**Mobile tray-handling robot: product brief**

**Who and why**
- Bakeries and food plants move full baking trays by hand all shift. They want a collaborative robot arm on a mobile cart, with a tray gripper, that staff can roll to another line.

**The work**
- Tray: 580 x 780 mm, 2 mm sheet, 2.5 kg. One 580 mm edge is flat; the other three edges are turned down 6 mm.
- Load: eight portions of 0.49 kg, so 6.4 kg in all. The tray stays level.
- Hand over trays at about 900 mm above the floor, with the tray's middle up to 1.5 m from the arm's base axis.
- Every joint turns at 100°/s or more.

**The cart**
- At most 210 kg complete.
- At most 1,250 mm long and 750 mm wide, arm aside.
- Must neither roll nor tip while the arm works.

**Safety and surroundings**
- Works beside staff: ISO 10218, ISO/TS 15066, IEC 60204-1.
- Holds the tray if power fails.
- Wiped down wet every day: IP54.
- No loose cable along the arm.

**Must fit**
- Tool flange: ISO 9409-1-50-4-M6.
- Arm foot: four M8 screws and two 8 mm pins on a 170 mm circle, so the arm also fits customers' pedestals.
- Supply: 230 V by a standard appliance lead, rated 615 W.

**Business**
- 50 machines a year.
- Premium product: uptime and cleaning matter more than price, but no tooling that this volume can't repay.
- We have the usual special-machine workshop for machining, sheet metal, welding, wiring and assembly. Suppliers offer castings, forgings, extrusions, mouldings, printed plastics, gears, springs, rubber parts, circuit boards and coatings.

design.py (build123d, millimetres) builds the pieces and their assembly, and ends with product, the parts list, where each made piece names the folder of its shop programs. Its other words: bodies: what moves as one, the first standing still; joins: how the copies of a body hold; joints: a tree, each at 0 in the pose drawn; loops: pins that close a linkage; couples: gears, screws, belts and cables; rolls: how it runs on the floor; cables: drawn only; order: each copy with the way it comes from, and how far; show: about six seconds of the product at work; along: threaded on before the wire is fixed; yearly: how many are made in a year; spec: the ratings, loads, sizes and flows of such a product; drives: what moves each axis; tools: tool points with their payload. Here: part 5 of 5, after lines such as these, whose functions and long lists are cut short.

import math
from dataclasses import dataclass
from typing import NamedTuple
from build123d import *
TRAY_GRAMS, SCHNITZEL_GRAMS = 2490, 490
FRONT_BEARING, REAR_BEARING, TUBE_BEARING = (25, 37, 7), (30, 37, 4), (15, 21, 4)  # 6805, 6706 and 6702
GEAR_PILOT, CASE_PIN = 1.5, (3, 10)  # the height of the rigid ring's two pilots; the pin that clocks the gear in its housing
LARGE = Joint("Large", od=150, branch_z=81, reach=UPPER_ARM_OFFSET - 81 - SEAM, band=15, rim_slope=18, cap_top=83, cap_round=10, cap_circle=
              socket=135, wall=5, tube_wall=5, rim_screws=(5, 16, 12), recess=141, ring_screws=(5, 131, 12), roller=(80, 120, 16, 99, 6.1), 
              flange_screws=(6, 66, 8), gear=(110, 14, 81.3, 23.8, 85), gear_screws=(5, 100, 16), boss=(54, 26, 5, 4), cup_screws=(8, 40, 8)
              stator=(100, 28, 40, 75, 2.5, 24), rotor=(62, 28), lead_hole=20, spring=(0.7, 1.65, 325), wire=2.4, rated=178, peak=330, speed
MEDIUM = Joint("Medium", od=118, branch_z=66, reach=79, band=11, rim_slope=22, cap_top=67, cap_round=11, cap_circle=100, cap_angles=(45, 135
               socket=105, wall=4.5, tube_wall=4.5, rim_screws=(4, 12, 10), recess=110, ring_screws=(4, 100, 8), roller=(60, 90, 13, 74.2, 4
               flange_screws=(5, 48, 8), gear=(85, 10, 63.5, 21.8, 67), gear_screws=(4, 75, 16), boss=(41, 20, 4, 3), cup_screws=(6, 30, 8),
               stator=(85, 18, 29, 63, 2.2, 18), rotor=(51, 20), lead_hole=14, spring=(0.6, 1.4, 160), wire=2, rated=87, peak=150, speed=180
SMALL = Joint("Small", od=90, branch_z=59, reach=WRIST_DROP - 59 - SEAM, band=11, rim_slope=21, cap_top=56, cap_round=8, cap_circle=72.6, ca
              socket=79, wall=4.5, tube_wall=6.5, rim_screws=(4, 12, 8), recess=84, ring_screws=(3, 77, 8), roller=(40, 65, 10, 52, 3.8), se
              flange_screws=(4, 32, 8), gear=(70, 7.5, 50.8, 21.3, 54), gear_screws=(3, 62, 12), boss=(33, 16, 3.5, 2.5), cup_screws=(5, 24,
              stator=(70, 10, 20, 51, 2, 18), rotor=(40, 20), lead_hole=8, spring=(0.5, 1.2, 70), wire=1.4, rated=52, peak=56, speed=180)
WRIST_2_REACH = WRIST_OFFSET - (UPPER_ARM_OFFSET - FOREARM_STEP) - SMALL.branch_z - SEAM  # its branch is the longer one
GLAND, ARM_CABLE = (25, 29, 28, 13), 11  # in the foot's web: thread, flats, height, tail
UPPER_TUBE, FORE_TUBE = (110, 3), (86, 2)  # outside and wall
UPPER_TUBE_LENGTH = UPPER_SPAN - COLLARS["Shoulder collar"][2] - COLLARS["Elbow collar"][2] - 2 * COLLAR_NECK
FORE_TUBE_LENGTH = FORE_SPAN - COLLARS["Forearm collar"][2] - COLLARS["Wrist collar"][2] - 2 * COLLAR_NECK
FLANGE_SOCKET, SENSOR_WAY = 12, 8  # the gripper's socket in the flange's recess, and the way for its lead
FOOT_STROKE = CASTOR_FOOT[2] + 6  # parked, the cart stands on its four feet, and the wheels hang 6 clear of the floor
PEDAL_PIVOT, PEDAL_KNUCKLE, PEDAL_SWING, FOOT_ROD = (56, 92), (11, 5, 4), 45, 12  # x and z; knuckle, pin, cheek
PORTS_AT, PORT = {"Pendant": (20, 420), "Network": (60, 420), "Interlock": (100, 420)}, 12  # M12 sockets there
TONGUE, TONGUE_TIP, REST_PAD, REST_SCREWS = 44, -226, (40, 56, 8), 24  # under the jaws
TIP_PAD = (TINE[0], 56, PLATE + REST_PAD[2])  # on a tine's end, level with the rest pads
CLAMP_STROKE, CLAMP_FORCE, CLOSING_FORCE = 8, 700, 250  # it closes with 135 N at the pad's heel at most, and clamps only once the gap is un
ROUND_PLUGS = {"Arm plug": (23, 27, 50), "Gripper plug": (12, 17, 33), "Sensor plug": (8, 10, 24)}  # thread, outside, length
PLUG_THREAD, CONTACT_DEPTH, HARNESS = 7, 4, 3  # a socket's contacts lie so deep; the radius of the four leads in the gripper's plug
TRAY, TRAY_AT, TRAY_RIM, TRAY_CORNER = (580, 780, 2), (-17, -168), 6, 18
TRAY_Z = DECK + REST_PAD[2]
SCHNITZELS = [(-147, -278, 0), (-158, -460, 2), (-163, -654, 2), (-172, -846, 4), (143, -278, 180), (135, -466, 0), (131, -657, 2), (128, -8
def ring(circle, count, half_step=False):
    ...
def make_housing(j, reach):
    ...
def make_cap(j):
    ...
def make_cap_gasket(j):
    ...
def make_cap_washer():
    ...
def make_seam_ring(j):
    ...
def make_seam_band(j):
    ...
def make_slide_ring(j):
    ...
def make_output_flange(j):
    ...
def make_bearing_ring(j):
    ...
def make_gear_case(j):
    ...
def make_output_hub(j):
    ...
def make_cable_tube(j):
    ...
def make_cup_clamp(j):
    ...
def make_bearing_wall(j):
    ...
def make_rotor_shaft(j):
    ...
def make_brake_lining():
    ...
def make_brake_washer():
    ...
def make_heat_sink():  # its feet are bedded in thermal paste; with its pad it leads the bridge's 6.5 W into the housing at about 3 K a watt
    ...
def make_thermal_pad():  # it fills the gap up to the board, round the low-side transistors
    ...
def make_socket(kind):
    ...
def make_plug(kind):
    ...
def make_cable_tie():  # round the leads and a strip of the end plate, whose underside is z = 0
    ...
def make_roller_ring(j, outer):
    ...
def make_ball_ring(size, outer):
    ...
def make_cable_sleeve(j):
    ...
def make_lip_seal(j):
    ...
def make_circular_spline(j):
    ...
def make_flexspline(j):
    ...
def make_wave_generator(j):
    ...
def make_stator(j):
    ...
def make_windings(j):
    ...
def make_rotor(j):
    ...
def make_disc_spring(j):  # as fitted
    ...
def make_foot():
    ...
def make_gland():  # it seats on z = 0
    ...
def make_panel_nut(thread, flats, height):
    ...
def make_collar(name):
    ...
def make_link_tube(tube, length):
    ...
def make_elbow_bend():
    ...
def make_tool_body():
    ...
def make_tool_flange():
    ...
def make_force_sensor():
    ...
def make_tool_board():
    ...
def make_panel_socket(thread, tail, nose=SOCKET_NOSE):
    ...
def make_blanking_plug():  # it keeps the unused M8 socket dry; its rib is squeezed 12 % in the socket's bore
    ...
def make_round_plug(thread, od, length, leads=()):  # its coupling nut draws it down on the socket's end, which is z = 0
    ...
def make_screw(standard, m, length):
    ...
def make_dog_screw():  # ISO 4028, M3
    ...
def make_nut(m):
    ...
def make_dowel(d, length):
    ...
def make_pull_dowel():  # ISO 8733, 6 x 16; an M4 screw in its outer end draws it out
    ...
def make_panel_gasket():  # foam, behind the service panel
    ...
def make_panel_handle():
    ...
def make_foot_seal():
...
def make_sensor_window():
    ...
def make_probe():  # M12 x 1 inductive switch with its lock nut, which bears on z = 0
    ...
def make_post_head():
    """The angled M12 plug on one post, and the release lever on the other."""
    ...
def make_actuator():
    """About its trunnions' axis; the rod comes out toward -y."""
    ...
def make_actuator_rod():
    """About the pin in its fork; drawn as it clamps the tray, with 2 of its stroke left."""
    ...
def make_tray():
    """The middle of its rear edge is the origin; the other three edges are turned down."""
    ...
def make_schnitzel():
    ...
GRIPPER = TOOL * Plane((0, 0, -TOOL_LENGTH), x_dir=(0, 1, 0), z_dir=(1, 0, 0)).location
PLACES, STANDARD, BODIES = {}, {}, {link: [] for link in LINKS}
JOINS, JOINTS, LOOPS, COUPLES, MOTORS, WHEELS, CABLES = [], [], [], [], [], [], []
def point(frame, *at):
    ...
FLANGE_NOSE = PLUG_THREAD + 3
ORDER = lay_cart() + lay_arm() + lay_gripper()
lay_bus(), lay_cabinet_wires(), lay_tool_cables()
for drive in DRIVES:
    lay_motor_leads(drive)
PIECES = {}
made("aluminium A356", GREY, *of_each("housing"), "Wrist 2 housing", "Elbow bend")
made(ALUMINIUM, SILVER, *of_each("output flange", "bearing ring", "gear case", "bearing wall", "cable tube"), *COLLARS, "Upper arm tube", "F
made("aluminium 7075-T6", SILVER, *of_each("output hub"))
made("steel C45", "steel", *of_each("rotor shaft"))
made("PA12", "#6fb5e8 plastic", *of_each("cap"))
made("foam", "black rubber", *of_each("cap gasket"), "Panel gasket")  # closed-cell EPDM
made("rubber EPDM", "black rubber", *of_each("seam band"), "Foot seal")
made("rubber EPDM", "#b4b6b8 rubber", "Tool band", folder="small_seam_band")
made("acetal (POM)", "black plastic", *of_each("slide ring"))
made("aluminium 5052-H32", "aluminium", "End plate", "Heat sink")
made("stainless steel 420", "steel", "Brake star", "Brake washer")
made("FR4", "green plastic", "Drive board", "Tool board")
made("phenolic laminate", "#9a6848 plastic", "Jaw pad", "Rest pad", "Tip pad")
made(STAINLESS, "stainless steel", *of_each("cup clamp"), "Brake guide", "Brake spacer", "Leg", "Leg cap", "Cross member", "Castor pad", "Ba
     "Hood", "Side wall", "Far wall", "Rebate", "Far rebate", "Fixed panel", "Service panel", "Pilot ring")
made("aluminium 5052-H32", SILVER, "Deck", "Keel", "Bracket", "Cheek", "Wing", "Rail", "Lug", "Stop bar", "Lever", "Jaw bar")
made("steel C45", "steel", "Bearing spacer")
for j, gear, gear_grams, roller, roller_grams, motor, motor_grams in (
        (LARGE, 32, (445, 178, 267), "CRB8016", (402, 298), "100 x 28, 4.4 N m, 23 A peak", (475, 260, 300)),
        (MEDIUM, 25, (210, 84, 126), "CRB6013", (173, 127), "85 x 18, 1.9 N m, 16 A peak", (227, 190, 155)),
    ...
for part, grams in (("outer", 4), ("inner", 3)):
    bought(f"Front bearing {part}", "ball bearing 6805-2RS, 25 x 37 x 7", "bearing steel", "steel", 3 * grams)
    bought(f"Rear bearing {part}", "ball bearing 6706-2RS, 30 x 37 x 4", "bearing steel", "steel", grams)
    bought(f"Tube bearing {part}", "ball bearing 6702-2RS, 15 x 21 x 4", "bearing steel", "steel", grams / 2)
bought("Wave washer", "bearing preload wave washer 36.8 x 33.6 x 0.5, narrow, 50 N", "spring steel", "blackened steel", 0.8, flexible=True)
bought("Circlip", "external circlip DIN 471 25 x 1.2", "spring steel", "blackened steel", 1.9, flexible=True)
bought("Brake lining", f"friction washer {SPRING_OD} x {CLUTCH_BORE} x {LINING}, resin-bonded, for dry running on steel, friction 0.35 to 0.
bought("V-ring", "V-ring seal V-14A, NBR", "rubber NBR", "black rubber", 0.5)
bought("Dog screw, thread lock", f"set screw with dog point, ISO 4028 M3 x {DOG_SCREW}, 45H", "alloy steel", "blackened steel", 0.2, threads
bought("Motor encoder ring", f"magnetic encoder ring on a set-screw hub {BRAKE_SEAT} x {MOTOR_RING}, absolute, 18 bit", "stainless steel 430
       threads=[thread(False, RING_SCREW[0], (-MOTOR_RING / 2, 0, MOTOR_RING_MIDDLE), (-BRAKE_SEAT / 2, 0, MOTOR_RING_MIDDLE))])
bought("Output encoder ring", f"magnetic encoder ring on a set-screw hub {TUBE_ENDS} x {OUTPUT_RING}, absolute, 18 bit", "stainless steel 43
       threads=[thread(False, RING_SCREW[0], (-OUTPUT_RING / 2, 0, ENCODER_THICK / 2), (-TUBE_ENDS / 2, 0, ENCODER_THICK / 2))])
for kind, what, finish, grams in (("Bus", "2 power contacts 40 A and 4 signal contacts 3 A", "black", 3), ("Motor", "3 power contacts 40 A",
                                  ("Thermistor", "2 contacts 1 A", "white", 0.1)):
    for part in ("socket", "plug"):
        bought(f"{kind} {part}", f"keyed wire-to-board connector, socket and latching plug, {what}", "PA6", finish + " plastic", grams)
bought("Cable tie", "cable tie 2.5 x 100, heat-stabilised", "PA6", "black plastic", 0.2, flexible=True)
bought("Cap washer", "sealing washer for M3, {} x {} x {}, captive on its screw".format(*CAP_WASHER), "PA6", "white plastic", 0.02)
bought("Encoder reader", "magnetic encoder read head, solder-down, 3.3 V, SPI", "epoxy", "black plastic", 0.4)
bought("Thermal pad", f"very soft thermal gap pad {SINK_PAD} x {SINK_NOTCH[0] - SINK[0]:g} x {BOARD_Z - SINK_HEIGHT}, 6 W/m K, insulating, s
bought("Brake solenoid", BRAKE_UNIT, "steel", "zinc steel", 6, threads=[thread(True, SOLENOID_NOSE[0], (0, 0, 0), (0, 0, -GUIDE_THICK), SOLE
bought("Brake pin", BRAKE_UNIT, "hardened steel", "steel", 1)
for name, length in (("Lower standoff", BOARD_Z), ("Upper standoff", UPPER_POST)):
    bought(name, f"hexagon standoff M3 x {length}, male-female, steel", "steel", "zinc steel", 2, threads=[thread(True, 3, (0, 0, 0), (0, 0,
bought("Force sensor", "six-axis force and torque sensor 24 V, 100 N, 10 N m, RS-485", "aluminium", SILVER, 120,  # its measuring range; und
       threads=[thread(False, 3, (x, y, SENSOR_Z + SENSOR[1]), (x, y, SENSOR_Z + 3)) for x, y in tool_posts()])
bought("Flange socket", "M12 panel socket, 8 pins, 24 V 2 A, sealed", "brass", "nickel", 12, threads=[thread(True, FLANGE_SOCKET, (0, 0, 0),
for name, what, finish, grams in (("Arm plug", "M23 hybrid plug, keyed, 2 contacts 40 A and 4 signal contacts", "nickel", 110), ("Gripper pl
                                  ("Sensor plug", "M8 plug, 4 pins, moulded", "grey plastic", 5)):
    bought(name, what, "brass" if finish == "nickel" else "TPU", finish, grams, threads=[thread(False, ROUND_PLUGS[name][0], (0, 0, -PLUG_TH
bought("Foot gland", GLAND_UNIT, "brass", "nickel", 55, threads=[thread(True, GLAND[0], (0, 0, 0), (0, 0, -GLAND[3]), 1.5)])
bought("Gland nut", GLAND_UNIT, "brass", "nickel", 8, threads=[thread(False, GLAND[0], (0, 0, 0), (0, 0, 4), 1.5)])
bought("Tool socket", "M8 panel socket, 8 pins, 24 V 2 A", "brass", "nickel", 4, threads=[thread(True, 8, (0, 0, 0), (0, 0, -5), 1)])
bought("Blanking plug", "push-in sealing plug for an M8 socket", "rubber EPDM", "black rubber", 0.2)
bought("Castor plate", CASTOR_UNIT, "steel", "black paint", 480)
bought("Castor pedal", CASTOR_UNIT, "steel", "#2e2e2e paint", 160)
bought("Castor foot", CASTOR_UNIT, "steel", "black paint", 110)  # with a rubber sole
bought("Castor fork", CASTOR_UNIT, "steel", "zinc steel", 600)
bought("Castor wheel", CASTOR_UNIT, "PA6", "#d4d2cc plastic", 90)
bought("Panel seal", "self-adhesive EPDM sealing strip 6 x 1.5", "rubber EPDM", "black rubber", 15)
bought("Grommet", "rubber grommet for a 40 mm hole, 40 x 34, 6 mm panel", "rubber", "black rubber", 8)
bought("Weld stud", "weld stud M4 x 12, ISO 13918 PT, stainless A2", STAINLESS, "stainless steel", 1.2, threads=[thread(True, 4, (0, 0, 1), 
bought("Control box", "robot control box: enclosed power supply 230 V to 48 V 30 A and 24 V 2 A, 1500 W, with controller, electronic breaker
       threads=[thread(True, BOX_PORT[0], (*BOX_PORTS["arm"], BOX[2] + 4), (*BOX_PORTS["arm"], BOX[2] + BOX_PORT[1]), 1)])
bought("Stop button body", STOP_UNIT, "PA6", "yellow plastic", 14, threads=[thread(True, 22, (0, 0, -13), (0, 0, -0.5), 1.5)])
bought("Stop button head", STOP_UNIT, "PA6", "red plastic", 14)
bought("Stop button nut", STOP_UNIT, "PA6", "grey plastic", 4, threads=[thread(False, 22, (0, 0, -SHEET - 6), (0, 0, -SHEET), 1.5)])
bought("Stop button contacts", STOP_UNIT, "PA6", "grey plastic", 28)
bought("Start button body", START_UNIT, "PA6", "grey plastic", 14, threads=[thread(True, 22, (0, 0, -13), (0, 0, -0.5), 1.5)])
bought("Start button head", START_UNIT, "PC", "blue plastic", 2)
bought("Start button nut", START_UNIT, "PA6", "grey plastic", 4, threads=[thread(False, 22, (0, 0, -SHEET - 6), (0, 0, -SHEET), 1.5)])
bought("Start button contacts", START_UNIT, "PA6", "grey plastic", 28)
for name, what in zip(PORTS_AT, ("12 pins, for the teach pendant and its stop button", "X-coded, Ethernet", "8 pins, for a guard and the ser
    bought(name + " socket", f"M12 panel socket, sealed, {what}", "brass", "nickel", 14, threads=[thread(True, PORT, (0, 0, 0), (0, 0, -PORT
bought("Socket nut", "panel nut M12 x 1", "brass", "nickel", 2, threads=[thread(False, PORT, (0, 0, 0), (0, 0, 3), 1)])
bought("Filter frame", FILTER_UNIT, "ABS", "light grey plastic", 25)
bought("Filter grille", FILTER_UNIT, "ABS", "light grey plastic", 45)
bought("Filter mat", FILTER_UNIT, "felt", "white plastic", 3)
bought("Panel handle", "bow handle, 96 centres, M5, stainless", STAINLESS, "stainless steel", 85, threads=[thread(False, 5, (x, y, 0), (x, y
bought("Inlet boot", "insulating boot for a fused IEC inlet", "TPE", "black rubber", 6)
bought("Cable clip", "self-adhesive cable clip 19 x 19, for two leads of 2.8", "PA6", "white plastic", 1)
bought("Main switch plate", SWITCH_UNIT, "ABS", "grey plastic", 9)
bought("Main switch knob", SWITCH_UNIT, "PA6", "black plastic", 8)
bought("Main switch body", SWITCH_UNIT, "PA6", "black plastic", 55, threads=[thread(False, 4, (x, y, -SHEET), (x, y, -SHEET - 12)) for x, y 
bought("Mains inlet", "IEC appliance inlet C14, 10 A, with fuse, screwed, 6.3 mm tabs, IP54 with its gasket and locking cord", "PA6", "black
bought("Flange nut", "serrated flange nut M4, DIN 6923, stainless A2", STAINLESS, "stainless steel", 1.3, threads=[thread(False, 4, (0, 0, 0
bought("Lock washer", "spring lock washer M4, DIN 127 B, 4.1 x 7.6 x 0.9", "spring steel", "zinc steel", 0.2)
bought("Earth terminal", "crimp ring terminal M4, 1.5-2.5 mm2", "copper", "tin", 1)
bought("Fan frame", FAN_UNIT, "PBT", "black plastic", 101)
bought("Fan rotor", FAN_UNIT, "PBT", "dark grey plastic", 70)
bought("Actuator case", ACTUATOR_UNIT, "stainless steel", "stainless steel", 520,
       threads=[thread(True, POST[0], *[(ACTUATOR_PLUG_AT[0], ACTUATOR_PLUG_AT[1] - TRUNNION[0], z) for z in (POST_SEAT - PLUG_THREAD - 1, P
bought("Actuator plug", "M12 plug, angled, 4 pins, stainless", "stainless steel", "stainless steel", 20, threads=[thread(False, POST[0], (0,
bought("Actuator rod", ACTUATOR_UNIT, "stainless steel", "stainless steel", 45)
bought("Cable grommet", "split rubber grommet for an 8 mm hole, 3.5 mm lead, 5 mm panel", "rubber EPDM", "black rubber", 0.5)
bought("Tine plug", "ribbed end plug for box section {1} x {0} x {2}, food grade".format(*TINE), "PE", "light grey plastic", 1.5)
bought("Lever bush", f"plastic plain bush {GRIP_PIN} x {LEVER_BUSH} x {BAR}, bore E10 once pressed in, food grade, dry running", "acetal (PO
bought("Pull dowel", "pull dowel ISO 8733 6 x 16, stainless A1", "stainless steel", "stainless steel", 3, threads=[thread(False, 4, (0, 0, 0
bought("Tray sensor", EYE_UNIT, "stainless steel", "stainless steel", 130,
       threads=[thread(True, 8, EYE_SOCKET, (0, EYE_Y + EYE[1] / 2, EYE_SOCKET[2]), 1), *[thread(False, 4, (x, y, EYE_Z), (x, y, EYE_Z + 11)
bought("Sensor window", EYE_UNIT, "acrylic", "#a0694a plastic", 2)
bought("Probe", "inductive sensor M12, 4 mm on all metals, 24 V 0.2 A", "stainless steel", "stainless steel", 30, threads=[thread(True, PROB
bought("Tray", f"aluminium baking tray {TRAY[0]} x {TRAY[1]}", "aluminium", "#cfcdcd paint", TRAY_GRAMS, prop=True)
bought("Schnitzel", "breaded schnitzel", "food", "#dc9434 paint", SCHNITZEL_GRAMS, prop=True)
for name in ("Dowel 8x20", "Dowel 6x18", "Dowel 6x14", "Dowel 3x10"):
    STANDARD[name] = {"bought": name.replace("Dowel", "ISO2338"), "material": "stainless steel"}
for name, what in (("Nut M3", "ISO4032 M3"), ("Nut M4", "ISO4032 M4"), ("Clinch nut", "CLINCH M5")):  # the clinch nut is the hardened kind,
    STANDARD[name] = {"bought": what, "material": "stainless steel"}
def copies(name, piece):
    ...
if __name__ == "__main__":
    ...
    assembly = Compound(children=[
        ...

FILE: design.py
        *copies("Small housing", make_housing(SMALL, SMALL.reach)),  # Small housing
        *copies("Small stator", make_stator(SMALL)),  # Small stator
        *copies("Small output hub", make_output_hub(SMALL)),  # Small output hub
        *copies("Small cable tube", make_cable_tube(SMALL)),  # Small cable tube
        *copies("Small rotor shaft", make_rotor_shaft(SMALL)),  # Small rotor shaft
        *copies("Small rotor", make_rotor(SMALL)),  # Small rotor
        *copies("Small wave generator", make_wave_generator(SMALL)),  # Small wave generator
        *copies("Small flexspline", make_flexspline(SMALL)),  # Small flexspline
        *copies("Small bearing ring", make_bearing_ring(SMALL)),  # Small bearing ring
        *copies("Small lip seal", make_lip_seal(SMALL)),  # Small lip seal
        *copies("Small cable sleeve", make_cable_sleeve(SMALL)),  # Small cable sleeve
        *copies("Small bearing wall", make_bearing_wall(SMALL)),  # Small bearing wall
        *copies("Small disc spring", make_disc_spring(SMALL)),  # Small disc spring
        *copies("Small output bearing outer", make_roller_ring(SMALL, True)),  # Small output bearing outer
        *copies("Small output bearing inner", make_roller_ring(SMALL, False)),  # Small output bearing inner
        *copies("Small gear case", make_gear_case(SMALL)),  # Small gear case
        *copies("Small cup clamp", make_cup_clamp(SMALL)),  # Small cup clamp
        *copies("Small circular spline", make_circular_spline(SMALL)),  # Small circular spline
        *copies("Small windings", make_windings(SMALL)),  # Small windings
        *copies("Small output flange", make_output_flange(SMALL)),  # Small output flange
        *copies("Small cap gasket", make_cap_gasket(SMALL)),  # Small cap gasket
        *copies("Small cap", make_cap(SMALL)),  # Small cap
        *copies("Wrist 2 housing", make_housing(SMALL, WRIST_2_REACH)),  # Wrist 2 housing
        *copies("Foot", make_foot()),  # Foot
        *copies("Foot seal", make_foot_seal()),  # Foot seal
        *copies("Elbow bend", make_elbow_bend()),  # Elbow bend
        *copies("Tool body", make_tool_body()),  # Tool body
        *copies("Force sensor", make_force_sensor()),  # Force sensor
        *copies("Tool flange", make_tool_flange()),  # Tool flange
        *copies("Tool socket", make_panel_socket(8, 5)),  # Tool socket
        *copies("Blanking plug", make_blanking_plug()),  # Blanking plug
        *copies("Large slide ring", make_slide_ring(LARGE)),  # Large slide ring
        *copies("Large seam band", make_seam_band(LARGE)),  # Large seam band
        *copies("Upper arm tube", make_link_tube(UPPER_TUBE, UPPER_TUBE_LENGTH)),  # Upper arm tube
        *copies("Shoulder collar", make_collar("Shoulder collar")),  # Shoulder collar
        *copies("Elbow collar", make_collar("Elbow collar")),  # Elbow collar
        *copies("Medium seam band", make_seam_band(MEDIUM)),  # Medium seam band
        *copies("Medium slide ring", make_slide_ring(MEDIUM)),  # Medium slide ring
        *copies("Forearm tube", make_link_tube(FORE_TUBE, FORE_TUBE_LENGTH)),  # Forearm tube
        *copies("Forearm collar", make_collar("Forearm collar")),  # Forearm collar
        *copies("Wrist collar", make_collar("Wrist collar")),  # Wrist collar
        *copies("Small seam band", make_seam_band(SMALL)),  # Small seam band
        *copies("Small slide ring", make_slide_ring(SMALL)),  # Small slide ring
        *copies("Tool band", make_seam_band(SMALL)),  # Tool band
        *copies("Deck", make_deck()),  # Deck
        *copies("Bracket", make_bracket()),  # Bracket
        *copies("Stop bar", make_stop_bar()),  # Stop bar
        *copies("Cheek", make_cheek()),  # Cheek
        *copies("Wing", make_wing()),  # Wing
        *copies("Rail", make_rail()),  # Rail
        *copies("Lug", make_lug()),  # Lug
        *copies("Sensor post", make_sensor_post()),  # Sensor post
        *copies("Keel", make_keel()),  # Keel
        *copies("Tine", make_tine()),  # Tine
        *copies("Tine plug", make_tine_plug()),  # Tine plug
        *copies("Cable grommet", make_cable_grommet()),  # Cable grommet
        *copies("Lever", make_lever()),  # Lever
        *copies("Jaw bar", make_jaw_bar()),  # Jaw bar
        *copies("Jaw pad", make_jaw_pad()),  # Jaw pad
        *copies("Actuator case", make_actuator()),  # Actuator case
        *copies("Actuator rod", make_actuator_rod()),  # Actuator rod
        *copies("Lever bush", make_lever_bush()),  # Lever bush
        *copies("Rest pad", make_ramped_pad(REST_PAD, rest_pad_holes())),  # Rest pad
        *copies("Tip pad", make_ramped_pad(TIP_PAD, tip_pad_holes())),  # Tip pad
        *copies("Tray sensor", make_tray_sensor()),  # Tray sensor
        *copies("Sensor window", make_sensor_window()),  # Sensor window
        *copies("Probe", make_probe()),  # Probe
        *copies("Panel gasket", make_panel_gasket()),  # Panel gasket
        *copies("Panel handle", make_panel_handle()),  # Panel handle
        *copies("Castor pedal", make_castor_pedal()),  # Castor pedal
        *copies("Castor foot", make_castor_foot()),  # Castor foot
        *copies("Start button body", make_stop_body()),  # Start button body
        *copies("Start button head", make_start_head()),  # Start button head
        *copies("Start button nut", make_stop_nut()),  # Start button nut
        *copies("Start button contacts", make_stop_contacts()),  # Start button contacts
        *copies("Inlet boot", make_inlet_boot()),  # Inlet boot
        *copies("Filter frame", make_filter_frame()),  # Filter frame
        *copies("Cable clip", make_cable_clip()),  # Cable clip
        *copies("Filter grille", make_filter_grille()),  # Filter grille
        *copies("Filter mat", make_filter_mat()),  # Filter mat
        *copies("Pendant socket", make_panel_socket(PORT, PORT)),  # Pendant socket
        *copies("Network socket", make_panel_socket(PORT, PORT)),  # Network socket
        *copies("Interlock socket", make_panel_socket(PORT, PORT)),  # Interlock socket
        *copies("Socket nut", make_panel_nut(PORT, 15, 3)),  # Socket nut
        *copies("Foot gland", make_gland()),  # Foot gland
        *copies("Gland nut", make_panel_nut(*GLAND[:2], 4)),  # Gland nut
        *copies("Arm plug", make_round_plug(*ROUND_PLUGS["Arm plug"])),  # Arm plug
        *copies("Gripper plug", make_round_plug(*ROUND_PLUGS["Gripper plug"], ring(2 * HARNESS, 4))),  # Gripper plug
        *copies("Sensor plug", make_round_plug(*ROUND_PLUGS["Sensor plug"], [(0, 0)])),  # Sensor plug

        *copies("Tube bearing outer", make_ball_ring(TUBE_BEARING, True)),  # Tube bearing outer
        *copies("Tube bearing inner", make_ball_ring(TUBE_BEARING, False)),  # Tube bearing inner
        *copies("Brake washer", make_brake_washer()),  # Brake washer
        *copies("Brake lining", make_brake_lining()),  # Brake lining
        *copies("Heat sink", make_heat_sink()),  # Heat sink
        *copies("Thermal pad", make_thermal_pad()),  # Thermal pad
        *copies("Bus socket", make_socket("Bus")),  # Bus socket
        *copies("Bus plug", make_plug("Bus")),  # Bus plug
        *copies("Motor socket", make_socket("Motor")),  # Motor socket
        *copies("Motor plug", make_plug("Motor")),  # Motor plug
        *copies("Brake socket", make_socket("Brake")),  # Brake socket
        *copies("Brake plug", make_plug("Brake")),  # Brake plug
        *copies("Thermistor socket", make_socket("Thermistor")),  # Thermistor socket
        *copies("Thermistor plug", make_plug("Thermistor")),  # Thermistor plug
        *copies("Signal socket", make_socket("Signal")),  # Signal socket
        *copies("Signal plug", make_plug("Signal")),  # Signal plug
        *copies("Cable tie", make_cable_tie()),  # Cable tie
        *copies("Cap washer", make_cap_washer()),  # Cap washer
        *copies("Large seam O-ring", make_seam_ring(LARGE)),  # Large seam O-ring
        *copies("Medium seam O-ring", make_seam_ring(MEDIUM)),  # Medium seam O-ring
        *copies("Small seam O-ring", make_seam_ring(SMALL)),  # Small seam O-ring
        *copies("Tool board", make_tool_board()),  # Tool board
        *copies("Flange socket", make_panel_socket(FLANGE_SOCKET, FLANGE_SOCKET - 2, FLANGE_NOSE)),  # Flange socket
        *copies("Pilot ring", make_pilot_ring()),  # Pilot ring
        *copies("Actuator plug", make_post_head()),  # Actuator plug
        *copies("Tray", make_tray()),  # Tray
        *copies("Schnitzel", make_schnitzel()),  # Schnitzel
        *copies("Button screw M3x6, thread lock", make_screw("ISO7380", 3, 6)),  # Button screw M3x6, thread lock
        *copies("Button screw M4x10 A2", make_screw("ISO7380", 4, 10)),  # Button screw M4x10 A2
        *copies("Button screw M4x16 A2", make_screw("ISO7380", 4, 16)),  # Button screw M4x16 A2
        *copies("Button screw M4x35 A2", make_screw("ISO7380", 4, 35)),  # Button screw M4x35 A2
        *copies("Button screw M4x35 A2, thread lock", make_screw("ISO7380", 4, 35)),  # Button screw M4x35 A2, thread lock
        *copies("Button screw M5x10 A2", make_screw("ISO7380", 5, 10)),  # Button screw M5x10 A2
        *copies("Cap screw M3x16, thread lock", make_screw("ISO4762", 3, 16)),  # Cap screw M3x16, thread lock
        *copies("Cap screw M3x20 zinc flake, thread lock", make_screw("ISO4762", 3, 20)),  # Cap screw M3x20 zinc flake, thread lock
        *copies("Cap screw M3x25 A2, thread lock", make_screw("ISO4762", 3, 25)),  # Cap screw M3x25 A2, thread lock
        *copies("Cap screw M3x30 A2, thread lock", make_screw("ISO4762", 3, 30)),  # Cap screw M3x30 A2, thread lock
        *copies("Cap screw M3x35 A2, thread lock", make_screw("ISO4762", 3, 35)),  # Cap screw M3x35 A2, thread lock
        *copies("Cap screw M3x45 A2, thread lock", make_screw("ISO4762", 3, 45)),  # Cap screw M3x45 A2, thread lock
        *copies("Cap screw M4x16, thread lock", make_screw("ISO4762", 4, 16)),  # Cap screw M4x16, thread lock
        *copies("Cap screw M4x20, thread lock", make_screw("ISO4762", 4, 20)),  # Cap screw M4x20, thread lock
        *copies("Cap screw M4x30 zinc flake, thread lock", make_screw("ISO4762", 4, 30)),  # Cap screw M4x30 zinc flake, thread lock
        *copies("Cap screw M4x40 A2, thread lock", make_screw("ISO4762", 4, 40)),  # Cap screw M4x40 A2, thread lock
        *copies("Cap screw M5x16, thread lock", make_screw("ISO4762", 5, 16)),  # Cap screw M5x16, thread lock
        *copies("Cap screw M5x25, thread lock", make_screw("ISO4762", 5, 25)),  # Cap screw M5x25, thread lock
        *copies("Cap screw M5x30, thread lock", make_screw("ISO4762", 5, 30)),  # Cap screw M5x30, thread lock
        *copies("Cap screw M5x35 zinc flake, thread lock", make_screw("ISO4762", 5, 35)),  # Cap screw M5x35 zinc flake, thread lock
        *copies("Cap screw M6x12, thread lock", make_screw("ISO4762", 6, 12)),  # Cap screw M6x12, thread lock
        *copies("Cap screw M6x16 A2, thread lock", make_screw("ISO4762", 6, 16)),  # Cap screw M6x16 A2, thread lock
        *copies("Cap screw M6x16, thread lock", make_screw("ISO4762", 6, 16)),  # Cap screw M6x16, thread lock
        *copies("Cap screw M6x30, thread lock", make_screw("ISO4762", 6, 30)),  # Cap screw M6x30, thread lock
        *copies("Cap screw M8x16 A2, thread lock", make_screw("ISO4762", 8, 16)),  # Cap screw M8x16 A2, thread lock
        *copies("Cap screw M8x25 A2, thread lock", make_screw("ISO4762", 8, 25)),  # Cap screw M8x25 A2, thread lock
        *copies("Cap screw M8x25, thread lock", make_screw("ISO4762", 8, 25)),  # Cap screw M8x25, thread lock
        *copies("Countersunk screw M3x10 A2", make_screw("ISO10642", 3, 10)),  # Countersunk screw M3x10 A2
        *copies("Countersunk screw M3x12 A2, thread lock", make_screw("ISO10642", 3, 12)),  # Countersunk screw M3x12 A2, thread lock
        *copies("Countersunk screw M3x12, thread lock", make_screw("ISO10642", 3, 12)),  # Countersunk screw M3x12, thread lock
        *copies("Countersunk screw M3x16, thread lock", make_screw("ISO10642", 3, 16)),  # Countersunk screw M3x16, thread lock
        *copies("Countersunk screw M4x12, thread lock", make_screw("ISO10642", 4, 12)),  # Countersunk screw M4x12, thread lock
        *copies("Countersunk screw M4x16 A2, thread lock", make_screw("ISO10642", 4, 16)),  # Countersunk screw M4x16 A2, thread lock
        *copies("Countersunk screw M5x16, thread lock", make_screw("ISO10642", 5, 16)),  # Countersunk screw M5x16, thread lock
        *copies("Dog screw, thread lock", make_dog_screw()),  # Dog screw, thread lock
        *copies("Dowel 3x10", make_dowel(*CASE_PIN)),  # Dowel 3x10
        *copies("Dowel 6x14", make_dowel(6, 14)),  # Dowel 6x14
        *copies("Dowel 6x18", make_dowel(6, 18)),  # Dowel 6x18
        *copies("Dowel 8x20", make_dowel(8, 20)),  # Dowel 8x20
        *copies("Nut M3", make_nut(3)),  # Nut M3
        *copies("Nut M4", make_nut(4)),  # Nut M4
        *copies("Pull dowel", make_pull_dowel()),  # Pull dowel
        *copies("Set screw M2x6, thread lock", make_screw("ISO4026", 2, 6)),  # Set screw M2x6, thread lock
    ])


def pose(base, shoulder, elbow, turn, tilt=0):
    """Wrist 1 follows shoulder and elbow, so that the tray stays level."""
    return {"base": base, "shoulder": shoulder, "elbow": elbow, "wrist 1": shoulder + elbow, "wrist 2": turn, "wrist 3": tilt}


PARKED = {**{f"pedal {k}": PEDAL_SWING for k in range(1, 5)}, **{f"castor foot {k}": FOOT_STROKE for k in range(1, 5)}}

product = {
    "name": "Tray-handling cobot on a mobile cart",
    "yearly": 50,
    "pieces": {**PIECES, **STANDARD},
    "bodies": BODIES,
    "joins": JOINS,
    "joints": JOINTS,
    "loops": LOOPS,
    "couples": COUPLES,
    "drives": MOTORS,
    "tools": [{"on": "Tine-1", "at": point(GRIPPER, TRAY_AT[0], TRAY_AT[1] - TRAY[1] / 2, TRAY_Z), "payload_kg": (TRAY_GRAMS + len(SCHNITZELS) * SCHNITZEL_GRAMS) / 1000}],
    "rolls": {"along": [1, 0, 0], "wheels": WHEELS},
    # Mains, 230 V 10 A: fused inlet, two-pole main switch, control box; earth goes to its own stud on the hood, and from two more to the box and the service panel.
    # 48 V, 13 A, and 30 A while speeding up: from the control box, behind its electronic breaker and two safety relays, by the arm's plug to the foot, then as red and black leads of 2.5 mm2
    #   and 40 A contacts from board to board. The grey lead beside them has the RS-485 pair and the two stop lines.
    #   Each board's bridge feeds its motor (three leads; 23, 16 and 8 A peak), its brake switch the pin solenoid (two leads), its 3.3 V rail the two encoder readers on it.
    #   A thermistor beside each bridge and one in each motor (two leads) lower the current before either is too hot.
    # 24 V: from the tool board to the force sensor, where the arm's RS-485 line ends. Behind a switch that limits to 2.2 A and cuts a short off, and with an RS-485 line of their own that bears a short to it,
    #   to the side socket and the flange's socket; from there to both actuators (they tighten one after the other), tray sensor and probe (one cable each).
    # 24 V, 2 A: from the control box to the fan (two leads), the start button and its lamp (four), the sockets for pendant, network and interlock (a cable each), and through the stop button's two channels (four).
    #   On a stop the drives slow the arm; half a second later the relays open the 48 V and both stop lines. Either line cuts gate drive and brake coil on every board, without its processor, so the pins fall in.
    "cables": CABLES,
    "order": ORDER,
    "show": [{"move": PARKED, "seconds": 0.5},
             {"move": pose(-25, -12, -14, 20, 8), "seconds": 1.4},
             {"move": pose(-60, 22, -12, 14), "seconds": 1.8},
             {"move": {"left clamp": CLAMP_STROKE, "right clamp": CLAMP_STROKE}, "seconds": 0.8},
             {"move": {"left clamp": 0, "right clamp": 0}, "seconds": 0.8},
             {"move": pose(0, 0, 0, 0), "seconds": 1.8}],
    "spec": {"grams": 185000,
             "volts": 230, "watts": 615, "mates": [["Tool flange-1", "PCD 50"], ["Foot-1", "PCD 170"]]},
}
